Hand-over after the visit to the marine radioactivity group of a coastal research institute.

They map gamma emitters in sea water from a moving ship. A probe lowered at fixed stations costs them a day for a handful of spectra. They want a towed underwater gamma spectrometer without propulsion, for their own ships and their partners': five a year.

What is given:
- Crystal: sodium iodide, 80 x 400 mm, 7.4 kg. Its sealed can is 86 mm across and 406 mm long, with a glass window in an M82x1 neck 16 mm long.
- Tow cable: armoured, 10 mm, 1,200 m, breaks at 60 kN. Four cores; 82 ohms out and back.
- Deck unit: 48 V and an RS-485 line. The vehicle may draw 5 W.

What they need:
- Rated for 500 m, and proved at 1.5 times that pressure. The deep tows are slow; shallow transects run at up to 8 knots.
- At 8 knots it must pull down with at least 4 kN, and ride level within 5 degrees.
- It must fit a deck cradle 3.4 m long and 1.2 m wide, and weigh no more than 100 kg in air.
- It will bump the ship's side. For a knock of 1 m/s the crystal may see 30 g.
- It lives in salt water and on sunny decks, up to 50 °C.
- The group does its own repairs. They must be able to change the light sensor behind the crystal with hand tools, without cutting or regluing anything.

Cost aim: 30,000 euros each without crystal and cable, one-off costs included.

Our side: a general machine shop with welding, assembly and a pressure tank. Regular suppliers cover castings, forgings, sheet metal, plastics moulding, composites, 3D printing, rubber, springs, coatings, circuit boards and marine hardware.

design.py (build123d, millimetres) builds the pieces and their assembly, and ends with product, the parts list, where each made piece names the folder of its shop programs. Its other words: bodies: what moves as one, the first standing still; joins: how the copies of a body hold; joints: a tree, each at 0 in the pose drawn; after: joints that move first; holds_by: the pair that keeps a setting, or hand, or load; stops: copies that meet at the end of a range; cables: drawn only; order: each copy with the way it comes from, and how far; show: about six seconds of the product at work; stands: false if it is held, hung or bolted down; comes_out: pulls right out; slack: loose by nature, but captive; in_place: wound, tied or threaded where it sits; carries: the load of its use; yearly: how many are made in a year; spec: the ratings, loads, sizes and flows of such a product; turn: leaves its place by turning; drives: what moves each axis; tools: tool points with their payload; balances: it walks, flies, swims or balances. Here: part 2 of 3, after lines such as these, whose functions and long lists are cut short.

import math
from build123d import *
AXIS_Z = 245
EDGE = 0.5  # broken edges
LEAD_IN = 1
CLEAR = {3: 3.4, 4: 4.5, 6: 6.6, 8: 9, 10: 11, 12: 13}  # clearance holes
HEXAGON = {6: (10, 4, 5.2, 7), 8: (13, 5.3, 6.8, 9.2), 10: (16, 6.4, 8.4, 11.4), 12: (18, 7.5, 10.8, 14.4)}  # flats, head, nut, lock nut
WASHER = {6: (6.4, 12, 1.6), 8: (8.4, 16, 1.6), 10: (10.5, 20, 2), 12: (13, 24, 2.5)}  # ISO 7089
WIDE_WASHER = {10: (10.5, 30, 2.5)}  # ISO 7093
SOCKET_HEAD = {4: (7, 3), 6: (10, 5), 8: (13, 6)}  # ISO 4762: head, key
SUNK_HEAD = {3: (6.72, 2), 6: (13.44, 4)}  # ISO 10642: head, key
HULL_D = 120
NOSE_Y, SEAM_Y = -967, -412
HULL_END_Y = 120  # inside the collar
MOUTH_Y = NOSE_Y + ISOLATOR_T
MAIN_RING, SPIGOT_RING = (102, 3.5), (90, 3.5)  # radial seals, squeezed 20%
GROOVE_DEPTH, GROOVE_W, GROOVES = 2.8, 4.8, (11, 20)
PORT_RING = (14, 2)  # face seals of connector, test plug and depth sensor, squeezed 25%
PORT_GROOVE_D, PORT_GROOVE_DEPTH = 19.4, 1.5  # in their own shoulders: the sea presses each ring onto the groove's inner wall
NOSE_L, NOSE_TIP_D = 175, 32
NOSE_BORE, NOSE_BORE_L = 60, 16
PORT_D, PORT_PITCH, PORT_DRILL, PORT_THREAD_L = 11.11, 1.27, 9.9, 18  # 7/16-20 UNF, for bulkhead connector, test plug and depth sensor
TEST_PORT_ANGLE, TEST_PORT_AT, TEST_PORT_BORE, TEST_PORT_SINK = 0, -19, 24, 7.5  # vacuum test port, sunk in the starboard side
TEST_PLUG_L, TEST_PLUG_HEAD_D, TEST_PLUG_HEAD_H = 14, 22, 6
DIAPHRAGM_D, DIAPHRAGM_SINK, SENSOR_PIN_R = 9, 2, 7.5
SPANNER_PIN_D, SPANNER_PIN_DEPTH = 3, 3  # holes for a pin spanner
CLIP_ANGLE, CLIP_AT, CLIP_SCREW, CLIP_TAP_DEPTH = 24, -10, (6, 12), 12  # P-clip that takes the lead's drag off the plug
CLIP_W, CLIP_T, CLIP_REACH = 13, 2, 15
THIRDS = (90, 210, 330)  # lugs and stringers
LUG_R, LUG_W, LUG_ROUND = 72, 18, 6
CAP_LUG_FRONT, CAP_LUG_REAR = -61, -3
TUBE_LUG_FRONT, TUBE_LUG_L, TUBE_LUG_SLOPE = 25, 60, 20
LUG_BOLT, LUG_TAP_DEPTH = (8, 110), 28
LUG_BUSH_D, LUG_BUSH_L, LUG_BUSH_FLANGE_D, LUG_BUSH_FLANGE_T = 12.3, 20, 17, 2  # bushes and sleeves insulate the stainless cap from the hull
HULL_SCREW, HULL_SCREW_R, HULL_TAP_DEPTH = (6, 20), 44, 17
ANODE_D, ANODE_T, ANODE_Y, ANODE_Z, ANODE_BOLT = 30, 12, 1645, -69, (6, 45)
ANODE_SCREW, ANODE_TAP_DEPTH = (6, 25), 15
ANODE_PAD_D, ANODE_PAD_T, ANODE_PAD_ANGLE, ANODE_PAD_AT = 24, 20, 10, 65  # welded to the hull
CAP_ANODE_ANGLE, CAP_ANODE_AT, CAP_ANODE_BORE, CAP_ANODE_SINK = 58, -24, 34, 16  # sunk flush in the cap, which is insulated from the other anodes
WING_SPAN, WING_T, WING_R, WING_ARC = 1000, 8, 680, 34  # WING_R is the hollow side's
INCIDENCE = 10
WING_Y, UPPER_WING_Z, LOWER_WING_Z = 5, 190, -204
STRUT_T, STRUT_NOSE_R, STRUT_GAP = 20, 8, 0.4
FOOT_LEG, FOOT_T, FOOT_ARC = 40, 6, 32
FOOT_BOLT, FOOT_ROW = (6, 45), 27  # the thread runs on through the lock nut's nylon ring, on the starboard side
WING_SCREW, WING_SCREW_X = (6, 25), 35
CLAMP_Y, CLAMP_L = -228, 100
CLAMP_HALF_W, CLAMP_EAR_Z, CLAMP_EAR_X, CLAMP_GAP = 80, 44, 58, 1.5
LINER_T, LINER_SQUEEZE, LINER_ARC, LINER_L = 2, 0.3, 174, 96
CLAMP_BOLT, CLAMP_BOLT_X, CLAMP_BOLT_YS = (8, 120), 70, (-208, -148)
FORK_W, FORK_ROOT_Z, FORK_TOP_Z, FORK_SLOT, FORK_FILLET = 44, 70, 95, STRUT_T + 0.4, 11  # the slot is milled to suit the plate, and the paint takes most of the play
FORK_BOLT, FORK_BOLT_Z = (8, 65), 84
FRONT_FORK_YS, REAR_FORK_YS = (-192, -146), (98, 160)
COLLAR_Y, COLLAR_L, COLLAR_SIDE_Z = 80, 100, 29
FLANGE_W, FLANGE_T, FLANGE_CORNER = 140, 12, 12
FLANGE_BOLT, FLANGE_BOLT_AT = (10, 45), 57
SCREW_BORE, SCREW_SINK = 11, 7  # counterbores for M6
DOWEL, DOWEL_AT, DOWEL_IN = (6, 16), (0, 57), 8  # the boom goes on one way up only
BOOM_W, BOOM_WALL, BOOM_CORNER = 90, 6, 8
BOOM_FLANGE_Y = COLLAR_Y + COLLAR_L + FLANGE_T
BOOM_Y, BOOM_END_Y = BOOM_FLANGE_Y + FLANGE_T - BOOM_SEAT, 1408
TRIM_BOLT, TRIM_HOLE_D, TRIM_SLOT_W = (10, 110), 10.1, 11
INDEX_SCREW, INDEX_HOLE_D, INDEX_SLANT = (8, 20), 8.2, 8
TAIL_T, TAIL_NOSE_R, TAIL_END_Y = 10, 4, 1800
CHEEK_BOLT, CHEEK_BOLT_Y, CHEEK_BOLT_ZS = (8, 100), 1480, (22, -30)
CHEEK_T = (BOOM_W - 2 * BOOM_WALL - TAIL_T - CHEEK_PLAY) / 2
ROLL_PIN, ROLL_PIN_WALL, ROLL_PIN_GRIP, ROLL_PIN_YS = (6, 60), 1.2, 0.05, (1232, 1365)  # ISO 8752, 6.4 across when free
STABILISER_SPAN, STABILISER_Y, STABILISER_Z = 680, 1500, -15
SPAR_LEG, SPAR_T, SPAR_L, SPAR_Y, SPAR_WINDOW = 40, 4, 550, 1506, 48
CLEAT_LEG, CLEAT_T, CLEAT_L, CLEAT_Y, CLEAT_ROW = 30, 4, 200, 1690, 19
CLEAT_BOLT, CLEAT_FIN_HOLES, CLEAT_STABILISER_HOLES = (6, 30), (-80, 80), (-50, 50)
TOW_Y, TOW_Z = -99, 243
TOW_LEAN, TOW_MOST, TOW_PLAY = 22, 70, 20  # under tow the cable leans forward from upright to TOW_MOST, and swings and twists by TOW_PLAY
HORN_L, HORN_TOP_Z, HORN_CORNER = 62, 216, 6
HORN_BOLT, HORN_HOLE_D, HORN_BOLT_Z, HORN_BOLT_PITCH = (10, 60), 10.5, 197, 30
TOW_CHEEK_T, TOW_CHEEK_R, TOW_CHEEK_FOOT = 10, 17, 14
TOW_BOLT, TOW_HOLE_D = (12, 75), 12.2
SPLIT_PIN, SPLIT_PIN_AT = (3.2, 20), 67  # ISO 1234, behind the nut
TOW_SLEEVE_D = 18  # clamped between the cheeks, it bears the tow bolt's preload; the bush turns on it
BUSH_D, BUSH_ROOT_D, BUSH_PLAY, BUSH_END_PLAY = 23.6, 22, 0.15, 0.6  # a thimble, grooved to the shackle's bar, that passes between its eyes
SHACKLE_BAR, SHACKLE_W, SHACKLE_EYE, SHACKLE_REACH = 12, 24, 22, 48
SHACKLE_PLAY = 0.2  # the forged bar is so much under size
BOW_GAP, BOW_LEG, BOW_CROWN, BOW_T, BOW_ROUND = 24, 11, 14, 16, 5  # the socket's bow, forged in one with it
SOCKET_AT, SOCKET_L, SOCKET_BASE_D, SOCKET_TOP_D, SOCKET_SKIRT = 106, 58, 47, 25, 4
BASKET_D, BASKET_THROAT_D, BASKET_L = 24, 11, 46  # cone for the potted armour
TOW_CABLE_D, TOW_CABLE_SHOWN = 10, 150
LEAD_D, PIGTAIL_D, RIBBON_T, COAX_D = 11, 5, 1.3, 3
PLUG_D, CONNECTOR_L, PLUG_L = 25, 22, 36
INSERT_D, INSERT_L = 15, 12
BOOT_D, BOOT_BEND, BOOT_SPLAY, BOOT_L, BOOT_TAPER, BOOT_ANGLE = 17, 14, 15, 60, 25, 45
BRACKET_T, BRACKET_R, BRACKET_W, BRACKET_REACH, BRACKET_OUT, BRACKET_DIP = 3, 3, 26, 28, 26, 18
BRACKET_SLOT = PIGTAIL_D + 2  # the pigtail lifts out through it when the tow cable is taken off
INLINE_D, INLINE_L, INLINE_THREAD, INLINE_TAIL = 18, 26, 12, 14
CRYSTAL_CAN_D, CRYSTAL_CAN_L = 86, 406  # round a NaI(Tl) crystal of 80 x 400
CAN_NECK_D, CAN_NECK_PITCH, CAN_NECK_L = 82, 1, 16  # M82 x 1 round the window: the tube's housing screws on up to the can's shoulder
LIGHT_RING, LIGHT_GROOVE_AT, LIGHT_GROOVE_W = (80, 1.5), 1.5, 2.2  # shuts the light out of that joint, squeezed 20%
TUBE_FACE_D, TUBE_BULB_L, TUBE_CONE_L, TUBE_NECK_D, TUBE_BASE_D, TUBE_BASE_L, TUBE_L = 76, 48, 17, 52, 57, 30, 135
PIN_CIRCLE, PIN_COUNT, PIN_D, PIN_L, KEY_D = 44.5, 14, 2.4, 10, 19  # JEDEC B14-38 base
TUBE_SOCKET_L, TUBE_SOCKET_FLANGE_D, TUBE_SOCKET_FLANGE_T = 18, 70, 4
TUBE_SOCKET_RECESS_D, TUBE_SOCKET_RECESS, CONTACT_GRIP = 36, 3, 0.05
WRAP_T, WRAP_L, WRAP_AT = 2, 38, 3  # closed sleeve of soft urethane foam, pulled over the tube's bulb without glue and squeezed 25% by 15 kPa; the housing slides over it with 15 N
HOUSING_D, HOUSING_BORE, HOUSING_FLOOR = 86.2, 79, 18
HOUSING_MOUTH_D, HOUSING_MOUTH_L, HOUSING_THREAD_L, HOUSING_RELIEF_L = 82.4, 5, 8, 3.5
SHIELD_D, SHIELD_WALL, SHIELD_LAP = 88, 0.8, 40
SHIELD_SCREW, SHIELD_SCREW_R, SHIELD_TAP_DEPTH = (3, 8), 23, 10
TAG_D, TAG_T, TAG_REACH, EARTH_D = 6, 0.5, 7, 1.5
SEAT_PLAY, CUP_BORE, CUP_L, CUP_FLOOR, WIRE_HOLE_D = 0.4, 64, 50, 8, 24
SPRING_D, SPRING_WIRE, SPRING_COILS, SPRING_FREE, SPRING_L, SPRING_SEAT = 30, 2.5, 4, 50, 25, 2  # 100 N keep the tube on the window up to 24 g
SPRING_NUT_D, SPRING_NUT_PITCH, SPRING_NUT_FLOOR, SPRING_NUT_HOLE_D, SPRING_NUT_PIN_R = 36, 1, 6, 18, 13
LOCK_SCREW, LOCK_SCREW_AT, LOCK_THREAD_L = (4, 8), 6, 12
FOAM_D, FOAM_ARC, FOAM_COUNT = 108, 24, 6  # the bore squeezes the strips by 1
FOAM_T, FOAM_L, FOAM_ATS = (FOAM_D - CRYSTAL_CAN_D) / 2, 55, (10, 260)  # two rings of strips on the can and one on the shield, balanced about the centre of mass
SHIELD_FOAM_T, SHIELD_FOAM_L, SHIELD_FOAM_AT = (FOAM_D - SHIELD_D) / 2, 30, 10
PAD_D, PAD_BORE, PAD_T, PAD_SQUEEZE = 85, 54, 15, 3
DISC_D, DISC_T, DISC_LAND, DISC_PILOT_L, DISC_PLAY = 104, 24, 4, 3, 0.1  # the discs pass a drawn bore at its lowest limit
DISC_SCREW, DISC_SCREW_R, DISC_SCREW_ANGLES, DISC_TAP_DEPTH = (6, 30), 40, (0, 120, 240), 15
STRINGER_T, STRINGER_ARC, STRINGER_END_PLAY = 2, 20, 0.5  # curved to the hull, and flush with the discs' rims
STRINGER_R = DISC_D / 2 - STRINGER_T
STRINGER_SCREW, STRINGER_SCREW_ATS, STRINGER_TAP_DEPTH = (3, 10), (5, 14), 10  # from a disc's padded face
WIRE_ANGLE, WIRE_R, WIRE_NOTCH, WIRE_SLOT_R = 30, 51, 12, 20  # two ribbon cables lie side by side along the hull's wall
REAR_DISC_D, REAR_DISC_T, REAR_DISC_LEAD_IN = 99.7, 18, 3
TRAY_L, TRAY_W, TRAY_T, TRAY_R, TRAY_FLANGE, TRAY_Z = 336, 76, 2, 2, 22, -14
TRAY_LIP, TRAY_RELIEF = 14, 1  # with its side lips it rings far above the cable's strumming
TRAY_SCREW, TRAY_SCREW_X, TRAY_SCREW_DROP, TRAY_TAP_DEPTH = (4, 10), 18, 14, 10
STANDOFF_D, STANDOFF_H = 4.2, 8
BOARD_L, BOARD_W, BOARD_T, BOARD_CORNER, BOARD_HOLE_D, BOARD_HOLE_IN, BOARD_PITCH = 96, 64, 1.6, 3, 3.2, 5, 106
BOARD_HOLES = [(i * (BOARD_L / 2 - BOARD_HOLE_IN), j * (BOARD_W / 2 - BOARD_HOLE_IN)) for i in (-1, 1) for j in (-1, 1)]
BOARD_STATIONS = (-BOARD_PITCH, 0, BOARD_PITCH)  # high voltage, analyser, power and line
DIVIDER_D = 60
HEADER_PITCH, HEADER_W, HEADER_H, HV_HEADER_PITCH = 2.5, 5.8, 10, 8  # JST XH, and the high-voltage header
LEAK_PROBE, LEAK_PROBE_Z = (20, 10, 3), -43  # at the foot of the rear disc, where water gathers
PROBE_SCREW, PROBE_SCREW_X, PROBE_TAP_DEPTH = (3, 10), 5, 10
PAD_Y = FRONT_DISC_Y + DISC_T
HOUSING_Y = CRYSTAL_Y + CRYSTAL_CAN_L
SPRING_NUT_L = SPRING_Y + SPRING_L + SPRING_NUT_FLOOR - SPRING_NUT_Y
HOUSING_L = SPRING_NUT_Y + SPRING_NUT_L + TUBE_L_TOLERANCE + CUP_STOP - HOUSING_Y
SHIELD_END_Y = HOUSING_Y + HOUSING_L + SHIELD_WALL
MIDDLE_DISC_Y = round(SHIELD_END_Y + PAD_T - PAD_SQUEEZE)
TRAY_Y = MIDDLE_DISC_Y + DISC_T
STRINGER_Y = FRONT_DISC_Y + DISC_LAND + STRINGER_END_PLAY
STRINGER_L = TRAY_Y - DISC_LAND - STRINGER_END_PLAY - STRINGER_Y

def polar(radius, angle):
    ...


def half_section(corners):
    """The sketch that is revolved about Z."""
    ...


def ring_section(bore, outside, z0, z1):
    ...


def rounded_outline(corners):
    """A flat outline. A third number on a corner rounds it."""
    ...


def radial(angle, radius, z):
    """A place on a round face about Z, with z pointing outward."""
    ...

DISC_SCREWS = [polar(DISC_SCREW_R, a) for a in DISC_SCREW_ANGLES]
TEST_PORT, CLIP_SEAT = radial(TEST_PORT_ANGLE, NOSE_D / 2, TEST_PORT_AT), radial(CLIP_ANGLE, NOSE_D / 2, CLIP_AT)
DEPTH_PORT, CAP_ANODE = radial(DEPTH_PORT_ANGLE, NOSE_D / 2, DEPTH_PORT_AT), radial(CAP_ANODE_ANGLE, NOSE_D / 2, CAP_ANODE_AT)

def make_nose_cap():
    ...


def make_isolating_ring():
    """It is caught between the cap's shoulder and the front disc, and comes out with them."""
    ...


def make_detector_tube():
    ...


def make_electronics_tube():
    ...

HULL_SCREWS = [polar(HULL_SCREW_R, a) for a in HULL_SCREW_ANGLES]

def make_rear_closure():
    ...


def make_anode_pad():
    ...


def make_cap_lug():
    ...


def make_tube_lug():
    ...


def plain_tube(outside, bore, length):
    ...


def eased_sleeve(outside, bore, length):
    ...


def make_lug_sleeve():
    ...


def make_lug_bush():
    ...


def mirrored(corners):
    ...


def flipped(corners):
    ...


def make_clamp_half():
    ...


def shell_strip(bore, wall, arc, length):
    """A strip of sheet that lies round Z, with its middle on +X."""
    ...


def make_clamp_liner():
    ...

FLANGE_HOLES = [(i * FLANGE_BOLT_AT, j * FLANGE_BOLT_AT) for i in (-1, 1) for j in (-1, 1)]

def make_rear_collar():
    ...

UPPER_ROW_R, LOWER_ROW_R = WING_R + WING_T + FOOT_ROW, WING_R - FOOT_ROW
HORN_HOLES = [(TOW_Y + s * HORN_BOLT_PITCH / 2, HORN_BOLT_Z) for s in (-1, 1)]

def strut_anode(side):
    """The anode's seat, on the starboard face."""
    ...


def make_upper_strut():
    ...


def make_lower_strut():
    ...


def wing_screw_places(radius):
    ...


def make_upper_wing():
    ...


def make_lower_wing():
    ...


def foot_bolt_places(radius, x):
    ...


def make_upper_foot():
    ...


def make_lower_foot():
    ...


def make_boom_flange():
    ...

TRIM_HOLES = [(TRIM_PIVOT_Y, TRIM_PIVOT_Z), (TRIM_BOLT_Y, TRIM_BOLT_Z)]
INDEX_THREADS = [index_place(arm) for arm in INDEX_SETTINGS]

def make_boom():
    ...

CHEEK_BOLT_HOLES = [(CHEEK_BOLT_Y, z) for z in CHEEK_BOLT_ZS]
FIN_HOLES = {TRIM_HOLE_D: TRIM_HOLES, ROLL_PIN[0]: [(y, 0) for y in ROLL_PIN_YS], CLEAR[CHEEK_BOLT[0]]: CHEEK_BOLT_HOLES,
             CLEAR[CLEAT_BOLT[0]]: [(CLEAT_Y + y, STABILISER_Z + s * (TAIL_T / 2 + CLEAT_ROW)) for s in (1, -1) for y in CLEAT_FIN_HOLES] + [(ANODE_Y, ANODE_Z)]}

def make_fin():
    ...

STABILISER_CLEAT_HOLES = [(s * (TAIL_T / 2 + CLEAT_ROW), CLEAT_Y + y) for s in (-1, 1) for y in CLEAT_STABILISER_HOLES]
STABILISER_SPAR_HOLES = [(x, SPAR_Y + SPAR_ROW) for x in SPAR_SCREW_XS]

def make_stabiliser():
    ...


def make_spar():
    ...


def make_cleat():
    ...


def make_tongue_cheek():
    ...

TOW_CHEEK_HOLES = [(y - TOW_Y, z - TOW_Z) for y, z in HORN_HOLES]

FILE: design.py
def tow_cheek_outline():
    with BuildSketch() as outline:
        with BuildLine():
            foot_z = HORN_BOLT_Z - TOW_Z
            side = Line((HORN_L / 2, foot_z - TOW_CHEEK_FOOT), (HORN_L / 2, foot_z))
            flank = Line(side @ 1, polar(TOW_CHEEK_R, 16))
            mirror([side, flank], Plane.YZ)
            ThreePointArc(flank @ 1, (0, TOW_CHEEK_R), polar(TOW_CHEEK_R, 180 - 16))
            Line(side @ 0, (-HORN_L / 2, foot_z - TOW_CHEEK_FOOT))
        make_face()
        fillet(outline.vertices().group_by(Axis.Y)[0], 3)
    return outline.sketch


def make_tow_cheek():
    with BuildPart() as cheek:
        extrude(tow_cheek_outline(), TOW_CHEEK_T, dir=(0, 0, 1))
        Hole(TOW_HOLE_D / 2)
        with Locations(*TOW_CHEEK_HOLES):
            Hole(HORN_HOLE_D / 2)
    return cheek.part


def make_tow_sleeve():
    return eased_sleeve(TOW_SLEEVE_D, TOW_HOLE_D, STRUT_T)


BUSH_L, BUSH_BORE = STRUT_T - BUSH_END_PLAY, TOW_SLEEVE_D + BUSH_PLAY


def make_tow_bush():
    with BuildPart() as bush:
        add(eased_sleeve(BUSH_D, BUSH_BORE, BUSH_L))
        with Locations((0, 0, BUSH_L / 2)):
            Torus((BUSH_ROOT_D + SHACKLE_BAR) / 2, SHACKLE_BAR / 2, mode=Mode.SUBTRACT)
    return bush.part


def make_tow_bolt():
    with BuildPart() as bolt:
        add(hex_bolt(*TOW_BOLT))
        with Locations(Location((0, 0, -SPLIT_PIN_AT), (0, 90, 0))):
            Hole(SPLIT_PIN[0] / 2)
    return bolt.part


def u_bar(plane, bar, radius, legs):
    """Round bar bent to a U about the plane's origin, with its legs up."""
    with BuildPart() as part:
        with BuildLine(plane) as path:
            Line((-radius, legs), (-radius, 0))
            ThreePointArc((-radius, 0), (0, -radius), (radius, 0))
            Line((radius, 0), (radius, legs))
        with BuildSketch(Plane(path.line @ 0, z_dir=path.line % 0)):
            Circle(bar / 2)
        sweep(path=path.line)
    return part.part


def make_shackle():
    """The tow bolt is at the origin, and the bow lies up against the bush's groove."""
    leg, rise = (SHACKLE_W + SHACKLE_BAR) / 2, (SHACKLE_W + SHACKLE_PLAY - BUSH_ROOT_D) / 2
    with BuildPart() as shackle:
        add(u_bar(Plane.YZ.shift_origin((0, 0, rise)), SHACKLE_BAR - SHACKLE_PLAY, leg, SHACKLE_REACH - rise))
        with BuildPart(mode=Mode.PRIVATE) as eye:
            Cylinder(SHACKLE_EYE / 2, SHACKLE_BAR)
            fillet(eye.edges().filter_by(GeomType.CIRCLE), 2)
        with Locations(*[Location((0, s * leg, SHACKLE_REACH), (90, 0, 0)) for s in (-1, 1)]):
            add(eye.part)
        with Locations(Location((0, leg, SHACKLE_REACH), (90, 0, 0))):
            Hole(SHACKLE_BAR / 2, SHACKLE_BAR)
        with Locations(Location((0, -leg, SHACKLE_REACH), (90, 0, 0))):
            Hole(SHACKLE_BAR / 2 + 0.2, SHACKLE_BAR)
    return shackle.part


SHACKLE_OUTSIDE = SHACKLE_W + 2 * SHACKLE_BAR
SHACKLE_PIN_L = SHACKLE_OUTSIDE + 18  # it screws through the far eye, and a nut locks it there


def make_shackle_pin():
    with BuildPart() as pin:
        revolve(half_section([(0, -SHACKLE_PIN_L), (SHACKLE_BAR / 2, -SHACKLE_PIN_L, LEAD_IN), (SHACKLE_BAR / 2, 0), (9, 0), (9, 6, 1.5), (0, 6)]), Axis.Z)
        extrude(Pos(0, 0, 6) * hexagon(8), -4, mode=Mode.SUBTRACT)
    return pin.part


SOCKET_OUTSIDE = [(SOCKET_BASE_D / 2, 0, EDGE), (SOCKET_BASE_D / 2, SOCKET_SKIRT), (SOCKET_TOP_D / 2, SOCKET_L, LEAD_IN)]
SOCKET_BASKET = [(BASKET_THROAT_D / 2, BASKET_L), (BASKET_D / 2, 0)]


def make_cable_socket():
    """Its base is on z = 0, and the bow hangs on the shackle's pin."""
    seat = SOCKET_AT - SHACKLE_REACH + SHACKLE_BAR / 2
    with BuildPart() as socket:
        with BuildSketch(Plane.XZ):
            SlotOverall(2 * (seat + BOW_CROWN), BOW_GAP + 2 * BOW_LEG, rotation=90)
            SlotOverall(2 * seat, BOW_GAP, rotation=90, mode=Mode.SUBTRACT)
        extrude(amount=BOW_T / 2, both=True)
        fillet(socket.faces().filter_by(Axis.Y).edges(), BOW_ROUND)
        split(bisect_by=Plane.XY, keep=Keep.BOTTOM)
        revolve(half_section([*SOCKET_OUTSIDE, (BASKET_THROAT_D / 2, SOCKET_L, LEAD_IN), *SOCKET_BASKET]), Axis.Z)
    return socket.part


def make_potting():
    # The armour wires are splayed out in the resin, and the cone wedges in the socket
    with BuildPart() as cone:
        revolve(half_section([*SOCKET_BASKET, (TOW_CABLE_D / 2, 0), (TOW_CABLE_D / 2, BASKET_L)]), Axis.Z)
    return cone.part


def make_tow_cable():
    return plain_tube(TOW_CABLE_D, 0, SOCKET_L + TOW_CABLE_SHOWN)


# ---------------------------------------------------------------- lead and connectors

def make_lead_bracket():
    """The leg on the tow bolt lies on z = 0 and the bolt at the origin; the other leg stands at x = BRACKET_REACH."""
    half, heel = BRACKET_W / 2, BRACKET_REACH + BRACKET_T
    with BuildPart() as bracket:
        extrude(Plane.XZ * rounded_outline([(-half, 0), (heel, 0, BRACKET_R + BRACKET_T), (heel, BRACKET_OUT + half), (BRACKET_REACH, BRACKET_OUT + half),
                                            (BRACKET_REACH, BRACKET_T, BRACKET_R), (-half, BRACKET_T)]), half, both=True)
        fillet(bracket.edges().filter_by(Axis.Z).group_by(Axis.X)[0] + bracket.edges().filter_by(Axis.X).group_by(Axis.Z)[-1], half - 1)
        Hole(CLEAR[TOW_BOLT[0]] / 2)
        with Locations(Location((heel, 0, BRACKET_OUT), (0, 90, 0))):
            Hole(CLEAR[INLINE_THREAD] / 2)
            Box(BRACKET_W, BRACKET_SLOT, 4 * BRACKET_T, align=(Align.MAX, Align.CENTER, Align.CENTER), mode=Mode.SUBTRACT)
    return bracket.part


def connector_body(outside, length, thread, thread_l, insert):
    """A panel connector: its face on z = 0, the thread toward +z, the keyed contact insert toward -z."""
    with BuildPart() as body:
        revolve(half_section([(0, thread_l), (thread / 2, thread_l, EDGE), (thread / 2, 0), (outside / 2, 0, EDGE), (outside / 2, -length, LEAD_IN), (0, -length)]), Axis.Z)
        extrude(Pos(0, 0, -length) * keyed_insert(insert), -INSERT_L)
    return body.part


def keyed_insert(d):
    with BuildSketch() as insert:
        Circle(d / 2)
        with Locations((-d + 1, 0)):
            Rectangle(d, d, mode=Mode.SUBTRACT)
    return insert.sketch


def make_bulkhead_connector():
    with BuildPart() as connector:
        add(connector_body(PLUG_D, CONNECTOR_L, PORT_D, PORT_THREAD_L, INSERT_D))
        revolve(ring_section(PORT_RING[0], PORT_GROOVE_D, -PORT_GROOVE_DEPTH, 0), Axis.Z, mode=Mode.SUBTRACT)
    return connector.part


def make_nose_plug():
    with BuildPart() as plug:
        revolve(half_section([(0, 0), (PLUG_D / 2, 0, LEAD_IN), (PLUG_D / 2, -PLUG_L), (0, -PLUG_L)]), Axis.Z)
        fillet(plug.edges().sort_by(Axis.Z)[0], 4)
        extrude(keyed_insert(INSERT_D), -INSERT_L, mode=Mode.SUBTRACT)
    return plug.part


BOOT_START = (PLUG_D / 2 - 4, BOOT_D / 2 + 0.5 - PLUG_L)
BOOT_TURN = Vector(BOOT_START[0], 0, BOOT_START[1] + BOOT_BEND) + Vector(polar(BOOT_BEND, BOOT_SPLAY)[0], 0, -polar(BOOT_BEND, BOOT_SPLAY)[1])
BOOT_WAY = Vector(polar(1, BOOT_SPLAY)[1], 0, polar(1, BOOT_SPLAY)[0])


def make_plug_boot():
    with BuildPart() as boot:
        with BuildLine(Plane.XZ) as path:
            Line((0, BOOT_START[1]), BOOT_START)
            JernArc(BOOT_START, (1, 0), BOOT_BEND, 90 - BOOT_SPLAY)
        with BuildSketch(Plane(path.line @ 0, z_dir=path.line % 0)):
            Circle(BOOT_D / 2)
        sweep(path=path.line)
        sleeve = half_section([(0, 0), (BOOT_D / 2, 0), (BOOT_D / 2, BOOT_L), (LEAD_D / 2 + 1, BOOT_L + BOOT_TAPER), (0, BOOT_L + BOOT_TAPER)])
        revolve(Plane(BOOT_TURN, z_dir=BOOT_WAY) * sleeve, Axis(BOOT_TURN, BOOT_WAY))
        Cylinder(PLUG_D / 2, 4 * PLUG_L, mode=Mode.SUBTRACT)
    return boot.part


def make_inline_receptacle():
    return connector_body(INLINE_D, INLINE_L, INLINE_THREAD, INLINE_TAIL, INLINE_THREAD)


def make_inline_plug():
    with BuildPart() as plug:
        revolve(half_section([(0, 0), (INLINE_D / 2, 0, LEAD_IN), (INLINE_D / 2, -INSERT_L - 4), (LEAD_D / 2 + 1, -PLUG_L), (0, -PLUG_L)]), Axis.Z)
        extrude(keyed_insert(INLINE_THREAD), -INSERT_L, mode=Mode.SUBTRACT)
    return plug.part


def port_plug():
    with BuildPart() as plug:
        revolve(half_section([*shank(PORT_D, TEST_PLUG_L), (TEST_PLUG_HEAD_D / 2, 0), (TEST_PLUG_HEAD_D / 2, TEST_PLUG_HEAD_H, LEAD_IN), (0, TEST_PLUG_HEAD_H)]), Axis.Z)
        revolve(ring_section(PORT_RING[0], PORT_GROOVE_D, 0, PORT_GROOVE_DEPTH), Axis.Z, mode=Mode.SUBTRACT)
    return plug.part


def make_test_plug():
    with BuildPart() as plug:
        add(port_plug())
        extrude(Pos(0, 0, TEST_PLUG_HEAD_H) * hexagon(6), -4, mode=Mode.SUBTRACT)
    return plug.part


def make_depth_sensor():
    """Its diaphragm lies sunk in the head, and its lead leaves through the stem."""
    with BuildPart() as sensor:
        add(port_plug())
        with Locations((0, 0, TEST_PLUG_HEAD_H)):
            Hole(DIAPHRAGM_D / 2, DIAPHRAGM_SINK)
            with PolarLocations(SENSOR_PIN_R, 2):
                Hole(SPANNER_PIN_D / 2, SPANNER_PIN_DEPTH)
    return sensor.part


CLIP_EYE = (CLIP_REACH, LEAD_D / 2 + CLIP_T)


def make_lead_clip():
    """Its screw is at the origin, and the lead runs along X."""
    with BuildPart() as clip:
        with BuildSketch(Plane.YZ):
            with Locations((-CLIP_W / 2, 0)):
                Rectangle(CLIP_REACH + CLIP_W / 2, CLIP_T, align=Align.MIN)
            with Locations(CLIP_EYE):
                Circle(LEAD_D / 2 + CLIP_T - 0.1)
                Circle(LEAD_D / 2, mode=Mode.SUBTRACT)
        extrude(amount=CLIP_W / 2, both=True)
        Hole(CLEAR[CLIP_SCREW[0]] / 2)
    return clip.part


def make_anode():
    with BuildPart() as anode:
        revolve(half_section([(CLEAR[ANODE_BOLT[0]] / 2, 0), (ANODE_D / 2, 0), (ANODE_D / 2, ANODE_T, 3), (CLEAR[ANODE_BOLT[0]] / 2, ANODE_T)]), Axis.Z)
    return anode.part


# ---------------------------------------------------------------- detector and chassis

SPRING_SEAT_R, CUP_D, DISC_PILOT_D = SPRING_D / 2 + EDGE, HOUSING_BORE - SEAT_PLAY, NOSE_BORE - DISC_PLAY
HOUSING_THREAD_END, HOUSING_DEPTH = HOUSING_MOUTH_L + HOUSING_THREAD_L, HOUSING_L - HOUSING_FLOOR
HOUSING_STEP = HOUSING_THREAD_END + HOUSING_RELIEF_L
HOUSING_BORE_LINE = [(HOUSING_MOUTH_D / 2, 0, EDGE), (HOUSING_MOUTH_D / 2, HOUSING_STEP), (HOUSING_BORE / 2, HOUSING_STEP, LEAD_IN), (HOUSING_BORE / 2, HOUSING_DEPTH),
                     (SPRING_NUT_D / 2, HOUSING_DEPTH), (SPRING_NUT_D / 2, HOUSING_L, EDGE)]
SPRING_NUT_BORE = [(SPRING_SEAT_R, 0, EDGE), (SPRING_SEAT_R, SPRING_NUT_L - SPRING_NUT_FLOOR), (SPRING_NUT_HOLE_D / 2, SPRING_NUT_L - SPRING_NUT_FLOOR), (SPRING_NUT_HOLE_D / 2, SPRING_NUT_L, LEAD_IN)]
SPRING_NUT_PINS = [Pos(s * SPRING_NUT_PIN_R, 0, SPRING_NUT_L) for s in (-1, 1)]
LOCK_HOLE, LOCK_HOLE_L = radial(0, HOUSING_D / 2, HOUSING_DEPTH + LOCK_SCREW_AT), (HOUSING_D - SPRING_NUT_D) / 2
FRONT_DISC_OUTSIDE = [(DISC_PILOT_D / 2, -DISC_PILOT_L, EDGE), (DISC_PILOT_D / 2, 0), (DISC_D / 2, 0, LEAD_IN), (DISC_D / 2, DISC_LAND, EDGE), (STRINGER_R, DISC_LAND), (STRINGER_R, DISC_T, EDGE)]
MIDDLE_DISC_OUTSIDE = [(STRINGER_R, 0, EDGE), (STRINGER_R, DISC_T - DISC_LAND), (DISC_D / 2, DISC_T - DISC_LAND, EDGE), (DISC_D / 2, DISC_T, LEAD_IN)]
MIDDLE_DISC_BORE = [(PAD_BORE / 2, 0, LEAD_IN), (PAD_BORE / 2, DISC_T, LEAD_IN)]
REAR_DISC_BORE = [(WIRE_HOLE_D / 2, 0, LEAD_IN), (WIRE_HOLE_D / 2, REAR_DISC_T, LEAD_IN)]
CUP_BORE_LINE = [((TUBE_SOCKET_FLANGE_D + SEAT_PLAY) / 2, 0, EDGE), ((TUBE_SOCKET_FLANGE_D + SEAT_PLAY) / 2, TUBE_SOCKET_FLANGE_T), (CUP_BORE / 2, TUBE_SOCKET_FLANGE_T),
                 (CUP_BORE / 2, CUP_L - CUP_FLOOR), (WIRE_HOLE_D / 2, CUP_L - CUP_FLOOR), (WIRE_HOLE_D / 2, CUP_L - SPRING_SEAT),
                 (SPRING_SEAT_R, CUP_L - SPRING_SEAT), (SPRING_SEAT_R, CUP_L, EDGE)]
TRAY_SCREWS = [(s * TRAY_SCREW_X, TRAY_Z - TRAY_SCREW_DROP) for s in (-1, 1)]
PROBE_TAP = Location((PROBE_SCREW_X, LEAK_PROBE_Z, 0), (180, 0, 0))
SHIELD_SCREWS = [(0, s * SHIELD_SCREW_R) for s in (1, -1)]
FRONT_DISC_TAPS = [radial(a, STRINGER_R, DISC_T - z) for a in THIRDS for z in STRINGER_SCREW_ATS]
MIDDLE_DISC_TAPS = [radial(a, STRINGER_R, z) for a in THIRDS for z in STRINGER_SCREW_ATS]
STRINGER_HOLES = [radial(0, DISC_D / 2, y - STRINGER_Y) for z in STRINGER_SCREW_ATS for y in (PAD_Y - z, MIDDLE_DISC_Y + z)]


def disc_section(d, bore, lead_in=LEAD_IN):
    return half_section([*bore, (d / 2, bore[-1][1], lead_in), (d / 2, 0, lead_in)])


def stringer_disc(section, taps, notch_r):
    """A chassis disc with the threads for the stringers, and a notch for the cables in from its rim, with its round end centred at notch_r."""
    with BuildPart() as disc:
        revolve(section, Axis.Z)
        with BuildSketch():
            with PolarLocations(notch_r + DISC_D / 2, 1, WIRE_ANGLE):
                SlotCenterToCenter(DISC_D, WIRE_NOTCH)
        extrude(amount=DISC_T, both=True, mode=Mode.SUBTRACT)
        with Locations(*taps):
            Hole(STRINGER_SCREW[0] / 2, STRINGER_TAP_DEPTH)
    return disc.part


def make_front_disc():
    with BuildPart() as disc:
        add(stringer_disc(half_section([(0, -DISC_PILOT_L), *FRONT_DISC_OUTSIDE, (0, DISC_T)]), FRONT_DISC_TAPS, WIRE_SLOT_R))
        with Locations(*[(*at, DISC_T) for at in DISC_SCREWS]):
            CounterBoreHole(CLEAR[DISC_SCREW[0]] / 2, SCREW_BORE / 2, SCREW_SINK, DISC_T)
    return disc.part


def make_middle_disc():
    with BuildPart() as disc:
        add(stringer_disc(half_section([*MIDDLE_DISC_OUTSIDE, *reversed(MIDDLE_DISC_BORE)]), MIDDLE_DISC_TAPS, WIRE_R))
        with Locations(*[(*at, DISC_T) for at in TRAY_SCREWS]):
            Hole(TRAY_SCREW[0] / 2, TRAY_TAP_DEPTH)
    return disc.part


def make_rear_disc():
    with BuildPart() as disc:
        revolve(disc_section(REAR_DISC_D, REAR_DISC_BORE, REAR_DISC_LEAD_IN), Axis.Z)
        with Locations(*TRAY_SCREWS):
            Hole(TRAY_SCREW[0] / 2)
        with Locations(PROBE_TAP):
            Hole(PROBE_SCREW[0] / 2, PROBE_TAP_DEPTH)
    return disc.part


def make_stringer():
    d = STRINGER_SCREW[0]
    with BuildPart() as stringer:
        add(shell_strip(2 * STRINGER_R, STRINGER_T, STRINGER_ARC, STRINGER_L))
        with Locations(*STRINGER_HOLES):
            CounterSinkHole(CLEAR[d] / 2, SUNK_HEAD[d][0] / 2, 2 * STRINGER_T, 90)
    return stringer.part


def make_pressure_cup():
    with BuildPart() as cup:
        revolve(disc_section(CUP_D, CUP_BORE_LINE), Axis.Z)
    return cup.part


def make_tube_housing():
    with BuildPart() as housing:
        revolve(disc_section(HOUSING_D, HOUSING_BORE_LINE, EDGE), Axis.Z)
        revolve(ring_section(CAN_NECK_D, HOUSING_MOUTH_D + EDGE, HOUSING_MOUTH_L, HOUSING_THREAD_END), Axis.Z)
        with Locations(*[(*at, HOUSING_L) for at in SHIELD_SCREWS]):
            Hole(SHIELD_SCREW[0] / 2, SHIELD_TAP_DEPTH)
        with Locations(LOCK_HOLE):
            CounterBoreHole(LOCK_SCREW[0] / 2, CLEAR[LOCK_SCREW[0]] / 2, LOCK_HOLE_L - LOCK_THREAD_L, HOUSING_D / 2)
    return housing.part


def make_spring_nut():
    with BuildPart() as nut:
        revolve(disc_section(SPRING_NUT_D, SPRING_NUT_BORE), Axis.Z)
        with Locations(*SPRING_NUT_PINS):
            Hole(SPANNER_PIN_D / 2, SPANNER_PIN_DEPTH)
    return nut.part


def make_magnetic_shield():
    """It slips dry over housing and can, and only its two screws hold it. The can's shoulder is at z = 0."""
    outer, inner, hole = SHIELD_D / 2, SHIELD_D / 2 - SHIELD_WALL, SPRING_NUT_HOLE_D / 2 + LEAD_IN
    mouth, end = CAN_NECK_L - SHIELD_LAP, HOUSING_L + SHIELD_WALL
    with BuildPart() as shield:
        revolve(half_section([(inner, mouth), (outer, mouth), (outer, end, EDGE), (hole, end), (hole, HOUSING_L), (inner, HOUSING_L)]), Axis.Z)
        with Locations(*SHIELD_SCREWS):
            Hole(CLEAR[SHIELD_SCREW[0]] / 2)
    return shield.part


def make_earth_tag():
    with BuildPart() as tag:
        with BuildSketch():
            Circle(TAG_D / 2)
            with Locations((TAG_REACH / 2, 0)):
                SlotCenterToCenter(TAG_REACH, TAG_D / 2)
            Circle(CLEAR[SHIELD_SCREW[0]] / 2, mode=Mode.SUBTRACT)
        extrude(amount=TAG_T)
    return tag.part


def make_crystal_pad():
    return plain_tube(PAD_D, PAD_BORE, PAD_T)


def make_shock_strip():
    return shell_strip(CRYSTAL_CAN_D, FOAM_T, FOAM_ARC, FOAM_L)


def make_shield_strip():
    return shell_strip(SHIELD_D, SHIELD_FOAM_T, FOAM_ARC, SHIELD_FOAM_L)


def make_tube_wrap():
    return plain_tube(TUBE_FACE_D + 2 * WRAP_T, TUBE_FACE_D, WRAP_L)


def make_tube_spring():
    return plain_tube(SPRING_D, SPRING_D - 2 * SPRING_WIRE, SPRING_L)


def make_crystal():
    groove, window = CRYSTAL_CAN_L + LIGHT_GROOVE_AT, CRYSTAL_CAN_L + CAN_NECK_L
    with BuildPart() as can:
        revolve(half_section([(0, 0), (CRYSTAL_CAN_D / 2, 0, LEAD_IN), (CRYSTAL_CAN_D / 2, CRYSTAL_CAN_L), (CAN_NECK_D / 2, CRYSTAL_CAN_L), (CAN_NECK_D / 2, window, LEAD_IN), (0, window)]), Axis.Z)
        revolve(ring_section(LIGHT_RING[0], CRYSTAL_CAN_D, groove, groove + LIGHT_GROOVE_W), Axis.Z, mode=Mode.SUBTRACT)
    return can.part


def tube_pins(extra=0, grip=0):
    with BuildSketch() as pins:
        Circle((KEY_D + extra) / 2)
        with Locations((0, KEY_D / 2)):
            Rectangle(2.3 + extra, 3 + extra)
        with PolarLocations(PIN_CIRCLE / 2, PIN_COUNT):
            Circle((PIN_D - grip) / 2)
    return pins.sketch


def make_photomultiplier():
    neck = TUBE_L - TUBE_BASE_L
    with BuildPart() as tube:
        revolve(half_section([(0, 0), (TUBE_FACE_D / 2, 0, LEAD_IN), (TUBE_FACE_D / 2, TUBE_BULB_L, 4), (TUBE_NECK_D / 2, TUBE_BULB_L + TUBE_CONE_L, 4), (TUBE_NECK_D / 2, neck),
                              (TUBE_BASE_D / 2, neck), (TUBE_BASE_D / 2, TUBE_L, LEAD_IN), (0, TUBE_L)]), Axis.Z)
        extrude(Pos(0, 0, TUBE_L) * tube_pins(), PIN_L)
    return tube.part


def make_tube_socket():
    with BuildPart() as socket:
        revolve(half_section([(0, 0), (TUBE_SOCKET_FLANGE_D / 2, 0, EDGE), (TUBE_SOCKET_FLANGE_D / 2, TUBE_SOCKET_FLANGE_T), (TUBE_BASE_D / 2, TUBE_SOCKET_FLANGE_T),
                              (TUBE_BASE_D / 2, TUBE_SOCKET_L, LEAD_IN), (0, TUBE_SOCKET_L)]), Axis.Z)
        extrude(tube_pins(SEAT_PLAY, CONTACT_GRIP), PIN_L + 1, mode=Mode.SUBTRACT)
        with Locations((0, 0, TUBE_SOCKET_L)):
            Hole(TUBE_SOCKET_RECESS_D / 2, TUBE_SOCKET_RECESS)
    return socket.part


STANDOFFS = [(y + dy, dx) for y in BOARD_STATIONS for dy, dx in BOARD_HOLES]


TRAY_FLANGE_W, TRAY_LIP_L = (size - 2 * (TRAY_T + TRAY_R + TRAY_RELIEF) for size in (TRAY_W, TRAY_L))


def channel_section(width, height):
    end, inner = width / 2, width / 2 - TRAY_T
    return rounded_outline(mirrored([(end, 0, TRAY_R + TRAY_T), (end, height), (inner, height), (inner, TRAY_T, TRAY_R)]))


def make_board_tray():
    """It lies along X with its flanges and lips up; in the hull it hangs the other way up, with the boards on the face z = 0."""
    with BuildPart() as tray:
        extrude(Plane.XZ * channel_section(TRAY_L, TRAY_FLANGE), TRAY_FLANGE_W / 2, both=True)
        fillet(tray.edges().filter_by(Axis.X).group_by(Axis.Z)[-1], 4)
        extrude(Plane.YZ * channel_section(TRAY_W, TRAY_LIP), TRAY_LIP_L / 2, both=True)
        with Locations(*STANDOFFS):
            Hole(STANDOFF_D / 2)
        with Locations(Plane.YZ), Locations(*[(s * TRAY_SCREW_X, TRAY_SCREW_DROP) for s in (-1, 1)]):
            Hole(CLEAR[TRAY_SCREW[0]] / 2, TRAY_L)
    return tray.part


def tray_board():
    with BuildPart() as board:
        with BuildSketch():
            RectangleRounded(BOARD_L, BOARD_W, BOARD_CORNER)
            with Locations(*BOARD_HOLES):
                Circle(BOARD_HOLE_D / 2, mode=Mode.SUBTRACT)
        extrude(amount=BOARD_T)
    return board.part


def make_hv_board():
    return tray_board()


def make_analyser_board():
    return tray_board()


def make_power_board():
    return tray_board()


def make_divider_board():
    return plain_tube(DIVIDER_D, 0, BOARD_T)


def block(size, corner):
    with BuildPart() as part:
        Box(*size, align=(Align.CENTER, Align.CENTER, Align.MIN))
        fillet(part.edges().filter_by(Axis.Z), corner)
    return part.part


def make_leak_probe():
    with BuildPart() as probe:
        add(block(LEAK_PROBE, 2))
        with Locations((-PROBE_SCREW_X, 0)):
            Hole(CLEAR[PROBE_SCREW[0]] / 2)
    return probe.part


def header(ways, pitch=HEADER_PITCH):
    """A board header with its keyed plug in it; the contacts lie along Y."""
    length = (ways - 1) * pitch + 5
    with BuildPart() as part:
        Box(HEADER_W, length, HEADER_H - 3, align=(Align.CENTER, Align.CENTER, Align.MIN))
        Box(HEADER_W - 1.6, length - 1.6, HEADER_H, align=(Align.CENTER, Align.CENTER, Align.MIN))
        with Locations((HEADER_W / 2 - 0.8, 0)):
            Box(1.2, 1.5, HEADER_H - 1, align=(Align.CENTER, Align.CENTER, Align.MIN))
    return part.part


# ---------------------------------------------------------------- standard parts

def hexagon(flats):
    with BuildSketch() as section:
        RegularPolygon(flats / 2, 6, major_radius=False)
    return section.sketch


def shank(d, length, top=0):
    return [(0, -length), (d / 2, -length, EDGE), (d / 2, top)]


def hexagon_blank(flats, height):
    with BuildPart() as blank:
        extrude(hexagon(flats), height)
        revolve(half_section([(0, 0), (flats / 2, 0), (flats * 0.6, flats * 0.07), (flats * 0.6, height - flats * 0.07), (flats / 2, height), (0, height)]), Axis.Z, mode=Mode.INTERSECT)
    return blank.part

def hex_bolt(d, length):
    with BuildPart() as bolt:
        add(hexagon_blank(*HEXAGON[d][:2]))
        revolve(half_section([*shank(d, length), (0, 0)]), Axis.Z)
    return bolt.part


def keyed_screw(outline, key):
    top = outline[-1][1]
    with BuildPart() as screw:
        revolve(half_section([*outline, (0, top)]), Axis.Z)
        extrude(Pos(0, 0, top) * hexagon(key), -0.55 * key, mode=Mode.SUBTRACT)
    return screw.part


def cap_screw(d, length):
    head, key = SOCKET_HEAD[d]
    return keyed_screw([*shank(d, length), (head / 2, 0), (head / 2, d, d / 12)], key)


def sunk_screw(d, length):
    head, key = SUNK_HEAD[d]
    return keyed_screw([*shank(d, length, (d - head) / 2), (head / 2, 0)], key)


def button_screw(d, length):
    return keyed_screw([*shank(d, length), (5.25, 0), (5.25, 0.5), (4.75, 1.3), (3.7, 2.4), (2.5, 3.3)], 4)


def pan_screw(d, length):
    return keyed_screw([*shank(d, length), (2.8, 0), (2.8, 1.1), (1.6, 2.4)], 2)


def set_screw(d, length):
    return keyed_screw(shank(d, length), d / 2)


def lock_nut(d):
    flats, _, nut, overall = HEXAGON[d]
    with BuildPart() as part:
        add(hexagon_blank(flats, nut))
        revolve(half_section([(0, nut), (flats * 0.47, nut), (flats * 0.4, overall), (0, overall)]), Axis.Z)
        Hole(d / 2)
    return part.part


def thin_nut(d):
    with BuildPart() as part:
        add(hexagon_blank(HEXAGON[d][0], d / 2))
        Hole(d / 2)
    return part.part


def washer(d, series=WASHER):
    bore, outside, thickness = series[d]
    return plain_tube(outside, bore, thickness)


def pin(d, z0, z1):
    with BuildPart() as part:
        revolve(half_section([(0, z0), (d / 2, z0, EDGE), (d / 2, z1, EDGE), (0, z1)]), Axis.Z)
    return part.part


def roll_pin(d, length):
    inner, outer = d / 2 - ROLL_PIN_WALL, (d + ROLL_PIN_GRIP) / 2
    with BuildPart() as part:
        revolve(half_section([(inner, 0), (outer, 0, EDGE), (outer, length, EDGE), (inner, length)]), Axis.Z, 345)
    return part.part


def split_pin(d, length, shaft):
    """It lies along X through a shaft about Z, with its legs spread."""
    half, end = (d - 0.3) / 4, shaft / 2 + EDGE
    tip = Vector(end, half) + Vector(polar(length - 2 * end, 60))
    with BuildPart() as part:
        with BuildLine() as path:
            FilletPolyline(*flipped([(tip.X, tip.Y), (end, half), (-end, half), (-end - 2 * half, d - half), (-end - 2 * half - d, d - half)]), radius=1.5 * half)
        with BuildSketch(Plane(path.line @ 0, z_dir=path.line % 0)):
            Circle(half - 0.02)
        sweep(path=path.line)
    return part.part


def o_ring(bore, cord):
    with BuildPart() as ring:
        Torus((bore + cord) / 2, cord / 2)
    return ring.part


# ---------------------------------------------------------------- places

PORT, STARBOARD, AFT, AHEAD, UP, DOWN = (1, 0, 0), (-1, 0, 0), (0, 1, 0), (0, -1, 0), (0, 0, 1), (0, 0, -1)


def point(x, y, z):
    return Vector(x, y, AXIS_Z + z)


def facing(x, y, z, way):
    """A place with its z along way."""
    return Plane(point(x, y, z), AFT if way[0] else PORT, way).location


def hull(y, turn=0):
    """A place on the hull's axis, with z aft and y up."""
    return Plane(point(0, y, 0), STARBOARD, AFT).location * Rot(0, 0, turn)


def through(places, grip, d=None, series=WASHER):
    """From the places where bolts enter: those of their heads, of their nuts, and of the washers under both."""
    t = series[d][2] if d else 0
    far = [p * Pos(0, 0, -grip) * Rot(180, 0, 0) for p in places]
    return [p * Pos(0, 0, t) for p in places], [p * Pos(0, 0, t) for p in far], places + far


def where(place, *local):
    return (place * Pos(*local)).position


def way_of(place, *local):
    return where(place, *local) - place.position


FRAME = Pos(0, 0, AXIS_Z)
UPPER_WING, LOWER_WING = (Location(point(0, WING_Y, z), (INCIDENCE, 0, 0)) for z in (UPPER_WING_Z, LOWER_WING_Z))
LINK = Location(point(0, TOW_Y, TOW_Z), (TOW_LEAN, 0, 0))
NOSE_TIP = hull(NOSE_Y - NOSE_L, BOOT_ANGLE)
NOSE_PLUG = NOSE_TIP * Pos(0, 0, -CONNECTOR_L)
TEST_PLUG, CLIP = hull(NOSE_Y) * TEST_PORT * Pos(0, 0, -TEST_PORT_SINK), hull(NOSE_Y) * CLIP_SEAT
DEPTH_SENSOR = hull(NOSE_Y) * DEPTH_PORT * Pos(0, 0, -TEST_PORT_SINK)
PROBE = facing(0, TRAY_Y + TRAY_L, LEAK_PROBE_Z, AHEAD)
LOCK = hull(HOUSING_Y) * LOCK_HOLE * Pos(0, 0, LOCK_SCREW[1] - LOCK_HOLE_L)
INDEX = facing(-BOOM_W / 2, *INDEX_THREADS[0], STARBOARD)
CHEEK_X = STRUT_T / 2 + TOW_CHEEK_T
BRACKET = facing(-CHEEK_X, TOW_Y, TOW_Z, STARBOARD) * Rot(0, 0, -BRACKET_DIP)
INLINE = BRACKET * Location((BRACKET_REACH, 0, BRACKET_OUT), (0, 90, 0))
TRAY = Location(point(0, TRAY_Y + TRAY_L / 2, TRAY_Z), (0, 0, 90))
HV_BOARD, ANALYSER_BOARD, POWER_BOARD = (TRAY * Pos(y, 0, STANDOFF_H - TRAY_T) for y in BOARD_STATIONS)

UPPER_SCREWS = [UPPER_WING * p * Rot(180, 0, 0) for p in wing_screw_places(WING_R + WING_T + FOOT_T)]
LOWER_SCREWS = [LOWER_WING * p * Rot(180, 0, 0) for p in wing_screw_places(WING_R + WING_T)]
WING_FIXINGS = through(UPPER_SCREWS + LOWER_SCREWS, WING_T + FOOT_T)
FOOT_FIXINGS = through([wing * p for wing, row in ((UPPER_WING, UPPER_ROW_R), (LOWER_WING, LOWER_ROW_R)) for p in foot_bolt_places(row, STRUT_T / 2 + FOOT_T)], STRUT_T + 2 * FOOT_T)
CLAMP_FIXINGS = through([facing(s * CLAMP_BOLT_X, y, s * CLAMP_EAR_Z, (0, 0, s)) for s in (1, -1) for y in CLAMP_BOLT_YS], 2 * CLAMP_EAR_Z, CLAMP_BOLT[0])
FORK_FIXINGS = through([facing(-FORK_W / 2, y, s * FORK_BOLT_Z, STARBOARD) for s, ys in ((1, FRONT_FORK_YS), (-1, FRONT_FORK_YS), (1, REAR_FORK_YS)) for y in ys]
                       + [facing(FORK_W / 2, y, -FORK_BOLT_Z, PORT) for y in REAR_FORK_YS], FORK_W, FORK_BOLT[0])
FLANGE_FIXINGS = through([facing(x, COLLAR_Y + COLLAR_L, z, AHEAD) for x, z in FLANGE_HOLES], 2 * FLANGE_T, FLANGE_BOLT[0])
HORN_FIXINGS = through([facing(-CHEEK_X, y, z, STARBOARD) for y, z in HORN_HOLES], 2 * CHEEK_X, HORN_BOLT[0])
TOW_FIXINGS = through([facing(-CHEEK_X - BRACKET_T, TOW_Y, TOW_Z, STARBOARD)], 2 * CHEEK_X + BRACKET_T, TOW_BOLT[0])
TRIM_FIXINGS = through([facing(BOOM_W / 2, y, z, PORT) for y, z in TRIM_HOLES], BOOM_W, TRIM_BOLT[0], WIDE_WASHER)
CHEEK_FIXINGS = through([facing(TAIL_T / 2 + CHEEK_T, y, z, PORT) for y, z in CHEEK_BOLT_HOLES], TAIL_T + 2 * CHEEK_T, CHEEK_BOLT[0])
CLEAT_FIXINGS = through([facing(TAIL_T / 2 + CLEAT_T, y, z, PORT) for y, z in FIN_HOLES[CLEAR[CLEAT_BOLT[0]]][:4]]
                        + [facing(x, y, STABILISER_Z + TAIL_T / 2 + CLEAT_T, UP) for x, y in STABILISER_CLEAT_HOLES], TAIL_T + 2 * CLEAT_T)
SPAR_FIXINGS = through([facing(x, y, STABILISER_Z + TAIL_T / 2, UP) for x, y in STABILISER_SPAR_HOLES], TAIL_T + SPAR_T)
ANODE_FIXINGS = through([facing(TAIL_T / 2 + ANODE_T, ANODE_Y, ANODE_Z, PORT)], TAIL_T + 2 * ANODE_T)
ANODE_PAD = hull(NOSE_Y) * radial(ANODE_PAD_ANGLE, HULL_D / 2, ANODE_PAD_AT)
ANODE_SEATS = [ANODE_PAD * Pos(0, 0, ANODE_PAD_T), FRAME * strut_anode(1), FRAME * strut_anode(-1), hull(NOSE_Y) * CAP_ANODE * Pos(0, 0, -CAP_ANODE_SINK)]
EARTH_TAG = hull(SHIELD_END_Y) * Pos(*SHIELD_SCREWS[0])
STRIP_ANGLES = [360 * k / FOAM_COUNT for k in range(FOAM_COUNT)]


def on_lugs(z):
    return [hull(NOSE_Y, a) * Pos(LUG_R, 0, z) for a in THIRDS]


def before_lugs(gap):
    """Places ahead of the cap's lugs, with z pointing forward."""
    return [p * Rot(180, 0, 0) for p in on_lugs(CAP_LUG_FRONT - gap)]


def on_board(board, at):
    return board * Pos(*at, BOARD_T)


def placed(places, piece):
    return [place * piece for place in places]


if __name__ == "__main__":
    assembly = Compound(children=[
        hull(COLLAR_Y) * make_rear_collar(),  # Rear collar-1
        hull(NOSE_Y) * make_nose_cap(),  # Nose cap-1
        hull(NOSE_Y) * make_isolating_ring(),  # Isolating ring-1
        hull(MOUTH_Y) * make_detector_tube(),  # Detector tube-1
        hull(SEAM_Y) * make_electronics_tube(),  # Electronics tube-1
        hull(HULL_END_Y) * make_rear_closure(),  # Rear closure-1
        *placed(on_lugs(0), make_cap_lug()),  # Cap lug
        *placed(on_lugs(TUBE_LUG_FRONT), make_tube_lug()),  # Tube lug
        *placed(on_lugs(CAP_LUG_REAR), make_lug_sleeve()),  # Lug sleeve
        *placed(before_lugs(0), make_lug_bush()),  # Lug bush
        *placed(before_lugs(LUG_BUSH_FLANGE_T), washer(LUG_BOLT[0])),  # Lug washer
        *placed(before_lugs(LUG_BUSH_FLANGE_T + WASHER[LUG_BOLT[0]][2]), cap_screw(*LUG_BOLT)),  # Lug bolt
        *placed([hull(NOSE_Y + z + GROOVE_W / 2) for z in GROOVES], o_ring(*MAIN_RING)),  # Main O-ring
        *placed([hull(NOSE_Y + z + GROOVE_W / 2) for z in GROOVES], o_ring(*SPIGOT_RING)),  # Spigot O-ring
        *placed([hull(NOSE_Y - NOSE_L - PORT_GROOVE_DEPTH / 2), *[p * Pos(0, 0, PORT_GROOVE_DEPTH / 2) for p in (TEST_PLUG, DEPTH_SENSOR)]], o_ring(*PORT_RING)),  # Port O-ring
        TEST_PLUG * make_test_plug(),  # Test plug-1
        DEPTH_SENSOR * make_depth_sensor(),  # Depth sensor-1
        ANODE_PAD * make_anode_pad(),  # Anode pad-1
        *placed([hull(BOOM_FLANGE_Y - SCREW_SINK) * Pos(*at) for at in HULL_SCREWS], cap_screw(*HULL_SCREW)),  # Hull screw
        hull(BOOM_FLANGE_Y - DOWEL_IN) * Pos(*DOWEL_AT) * pin(DOWEL[0], 0, DOWEL[1]),  # Dowel-1
        *placed([hull(CLAMP_Y, a) for a in (0, 180)], make_clamp_half()),  # Clamp half
        *placed([hull(CLAMP_Y + (CLAMP_L - LINER_L) / 2, a) for a in (90, 270)], make_clamp_liner()),  # Clamp liner
        *placed(CLAMP_FIXINGS[0], hex_bolt(*CLAMP_BOLT)),  # Clamp bolt
        *placed(CLAMP_FIXINGS[1], lock_nut(CLAMP_BOLT[0])),  # Clamp nut
        *placed(CLAMP_FIXINGS[2], washer(CLAMP_BOLT[0])),  # Clamp washer
        FRAME * make_upper_strut(),  # Upper strut-1
        FRAME * make_lower_strut(),  # Lower strut-1
        *placed(FORK_FIXINGS[0], hex_bolt(*FORK_BOLT)),  # Fork bolt
        *placed(FORK_FIXINGS[1], lock_nut(FORK_BOLT[0])),  # Fork nut
        *placed(FORK_FIXINGS[2], washer(FORK_BOLT[0])),  # Fork washer
        UPPER_WING * make_upper_wing(),  # Upper wing-1
        LOWER_WING * make_lower_wing(),  # Lower wing-1
        *placed([UPPER_WING * Rot(0, 0, a) for a in (0, 180)], make_upper_foot()),  # Upper foot
        *placed([LOWER_WING * Rot(0, 0, a) for a in (0, 180)], make_lower_foot()),  # Lower foot
        *placed(FOOT_FIXINGS[0], button_screw(*FOOT_BOLT)),  # Foot bolt
        *placed(FOOT_FIXINGS[1], lock_nut(FOOT_BOLT[0])),  # Foot nut
        *placed(WING_FIXINGS[0], sunk_screw(*WING_SCREW)),  # Wing screw
        *placed(WING_FIXINGS[1], lock_nut(WING_SCREW[0])),  # Wing screw nut
        hull(BOOM_FLANGE_Y) * make_boom_flange(),  # Boom flange-1
        FRAME * Pos(0, BOOM_Y, 0) * make_boom(),  # Boom-1
        *placed(FLANGE_FIXINGS[0], hex_bolt(*FLANGE_BOLT)),  # Flange bolt
        *placed(FLANGE_FIXINGS[1], lock_nut(FLANGE_BOLT[0])),  # Flange nut
        *placed(FLANGE_FIXINGS[2], washer(FLANGE_BOLT[0])),  # Flange washer
        FRAME * make_fin(),  # Fin-1
        FRAME * Pos(0, 0, STABILISER_Z) * make_stabiliser(),  # Stabiliser-1
        Plane(point(0, SPAR_Y, STABILISER_Z - TAIL_T / 2), AFT, STARBOARD).location * make_spar(),  # Spar-1
        *placed([Plane(point(i * TAIL_T / 2, CLEAT_Y, STABILISER_Z + j * TAIL_T / 2), (i, 0, 0), (0, -i * j, 0)).location for j in (1, -1) for i in (1, -1)], make_cleat()),  # Cleat
        *placed(CLEAT_FIXINGS[0], hex_bolt(*CLEAT_BOLT)),  # Cleat bolt
        *placed(CLEAT_FIXINGS[1], lock_nut(CLEAT_BOLT[0])),  # Cleat nut
        *placed(SPAR_FIXINGS[0], sunk_screw(*WING_SCREW)),  # Spar screw
        *placed(SPAR_FIXINGS[1], lock_nut(WING_SCREW[0])),  # Spar nut
        *placed([FRAME * Pos(s * (TAIL_T + CHEEK_T) / 2, 0, 0) for s in (1, -1)], make_tongue_cheek()),  # Tongue cheek
        *placed([facing(-ROLL_PIN[1] / 2, y, 0, PORT) for y in ROLL_PIN_YS], roll_pin(*ROLL_PIN)),  # Roll pin
        *placed(CHEEK_FIXINGS[0], hex_bolt(*CHEEK_BOLT)),  # Cheek bolt
        *placed(CHEEK_FIXINGS[1], lock_nut(CHEEK_BOLT[0])),  # Cheek nut
        *placed(CHEEK_FIXINGS[2], washer(CHEEK_BOLT[0])),  # Cheek washer
        *placed(TRIM_FIXINGS[0], hex_bolt(*TRIM_BOLT)),  # Trim bolt
        *placed(TRIM_FIXINGS[1], lock_nut(TRIM_BOLT[0])),  # Trim nut
        *placed(TRIM_FIXINGS[2], washer(TRIM_BOLT[0], WIDE_WASHER)),  # Trim washer
        INDEX * hex_bolt(*INDEX_SCREW),  # Index screw-1
        *placed([facing(s * TAIL_T / 2, ANODE_Y, ANODE_Z, (s, 0, 0)) for s in (1, -1)] + ANODE_SEATS, make_anode()),  # Anode
        *placed([seat * Pos(0, 0, ANODE_T) for seat in ANODE_SEATS], hex_bolt(*ANODE_SCREW)),  # Anode screw
        *placed(ANODE_FIXINGS[0], hex_bolt(*ANODE_BOLT)),  # Anode bolt
        *placed(ANODE_FIXINGS[1], lock_nut(ANODE_BOLT[0])),  # Anode nut
        *placed([facing(x, TOW_Y, TOW_Z, PORT) for x in (STRUT_T / 2, -CHEEK_X)], make_tow_cheek()),  # Tow cheek
        *placed(HORN_FIXINGS[0], hex_bolt(*HORN_BOLT)),  # Horn bolt
        *placed(HORN_FIXINGS[1], lock_nut(HORN_BOLT[0])),  # Horn nut
        *placed(HORN_FIXINGS[2], washer(HORN_BOLT[0])),  # Horn washer
        *placed(TOW_FIXINGS[0], make_tow_bolt()),  # Tow bolt
        *placed(TOW_FIXINGS[1], lock_nut(TOW_BOLT[0])),  # Tow nut
        *placed(TOW_FIXINGS[2], washer(TOW_BOLT[0])),  # Tow washer
        TOW_FIXINGS[0][0] * Pos(0, 0, -SPLIT_PIN_AT) * split_pin(*SPLIT_PIN, TOW_BOLT[0]),  # Split pin-1
        facing(-STRUT_T / 2, TOW_Y, TOW_Z, PORT) * make_tow_sleeve(),  # Tow sleeve-1
        facing(-BUSH_L / 2, TOW_Y, TOW_Z, PORT) * make_tow_bush(),  # Tow bush-1
        LINK * make_shackle(),  # Shackle-1
        LINK * Location((0, -SHACKLE_OUTSIDE / 2, SHACKLE_REACH), (90, 0, 0)) * make_shackle_pin(),  # Shackle pin-1
        LINK * Location((0, SHACKLE_OUTSIDE / 2, SHACKLE_REACH), (-90, 0, 0)) * lock_nut(SHACKLE_BAR),  # Shackle nut-1
        LINK * Pos(0, 0, SOCKET_AT) * make_cable_socket(),  # Cable socket-1
        LINK * Pos(0, 0, SOCKET_AT) * make_potting(),  # Potting-1
        LINK * Pos(0, 0, SOCKET_AT) * make_tow_cable(),  # Tow cable-1
        BRACKET * make_lead_bracket(),  # Lead bracket-1
        INLINE * make_inline_receptacle(),  # Inline receptacle-1
        INLINE * Pos(0, 0, BRACKET_T) * thin_nut(INLINE_THREAD),  # Receptacle nut-1
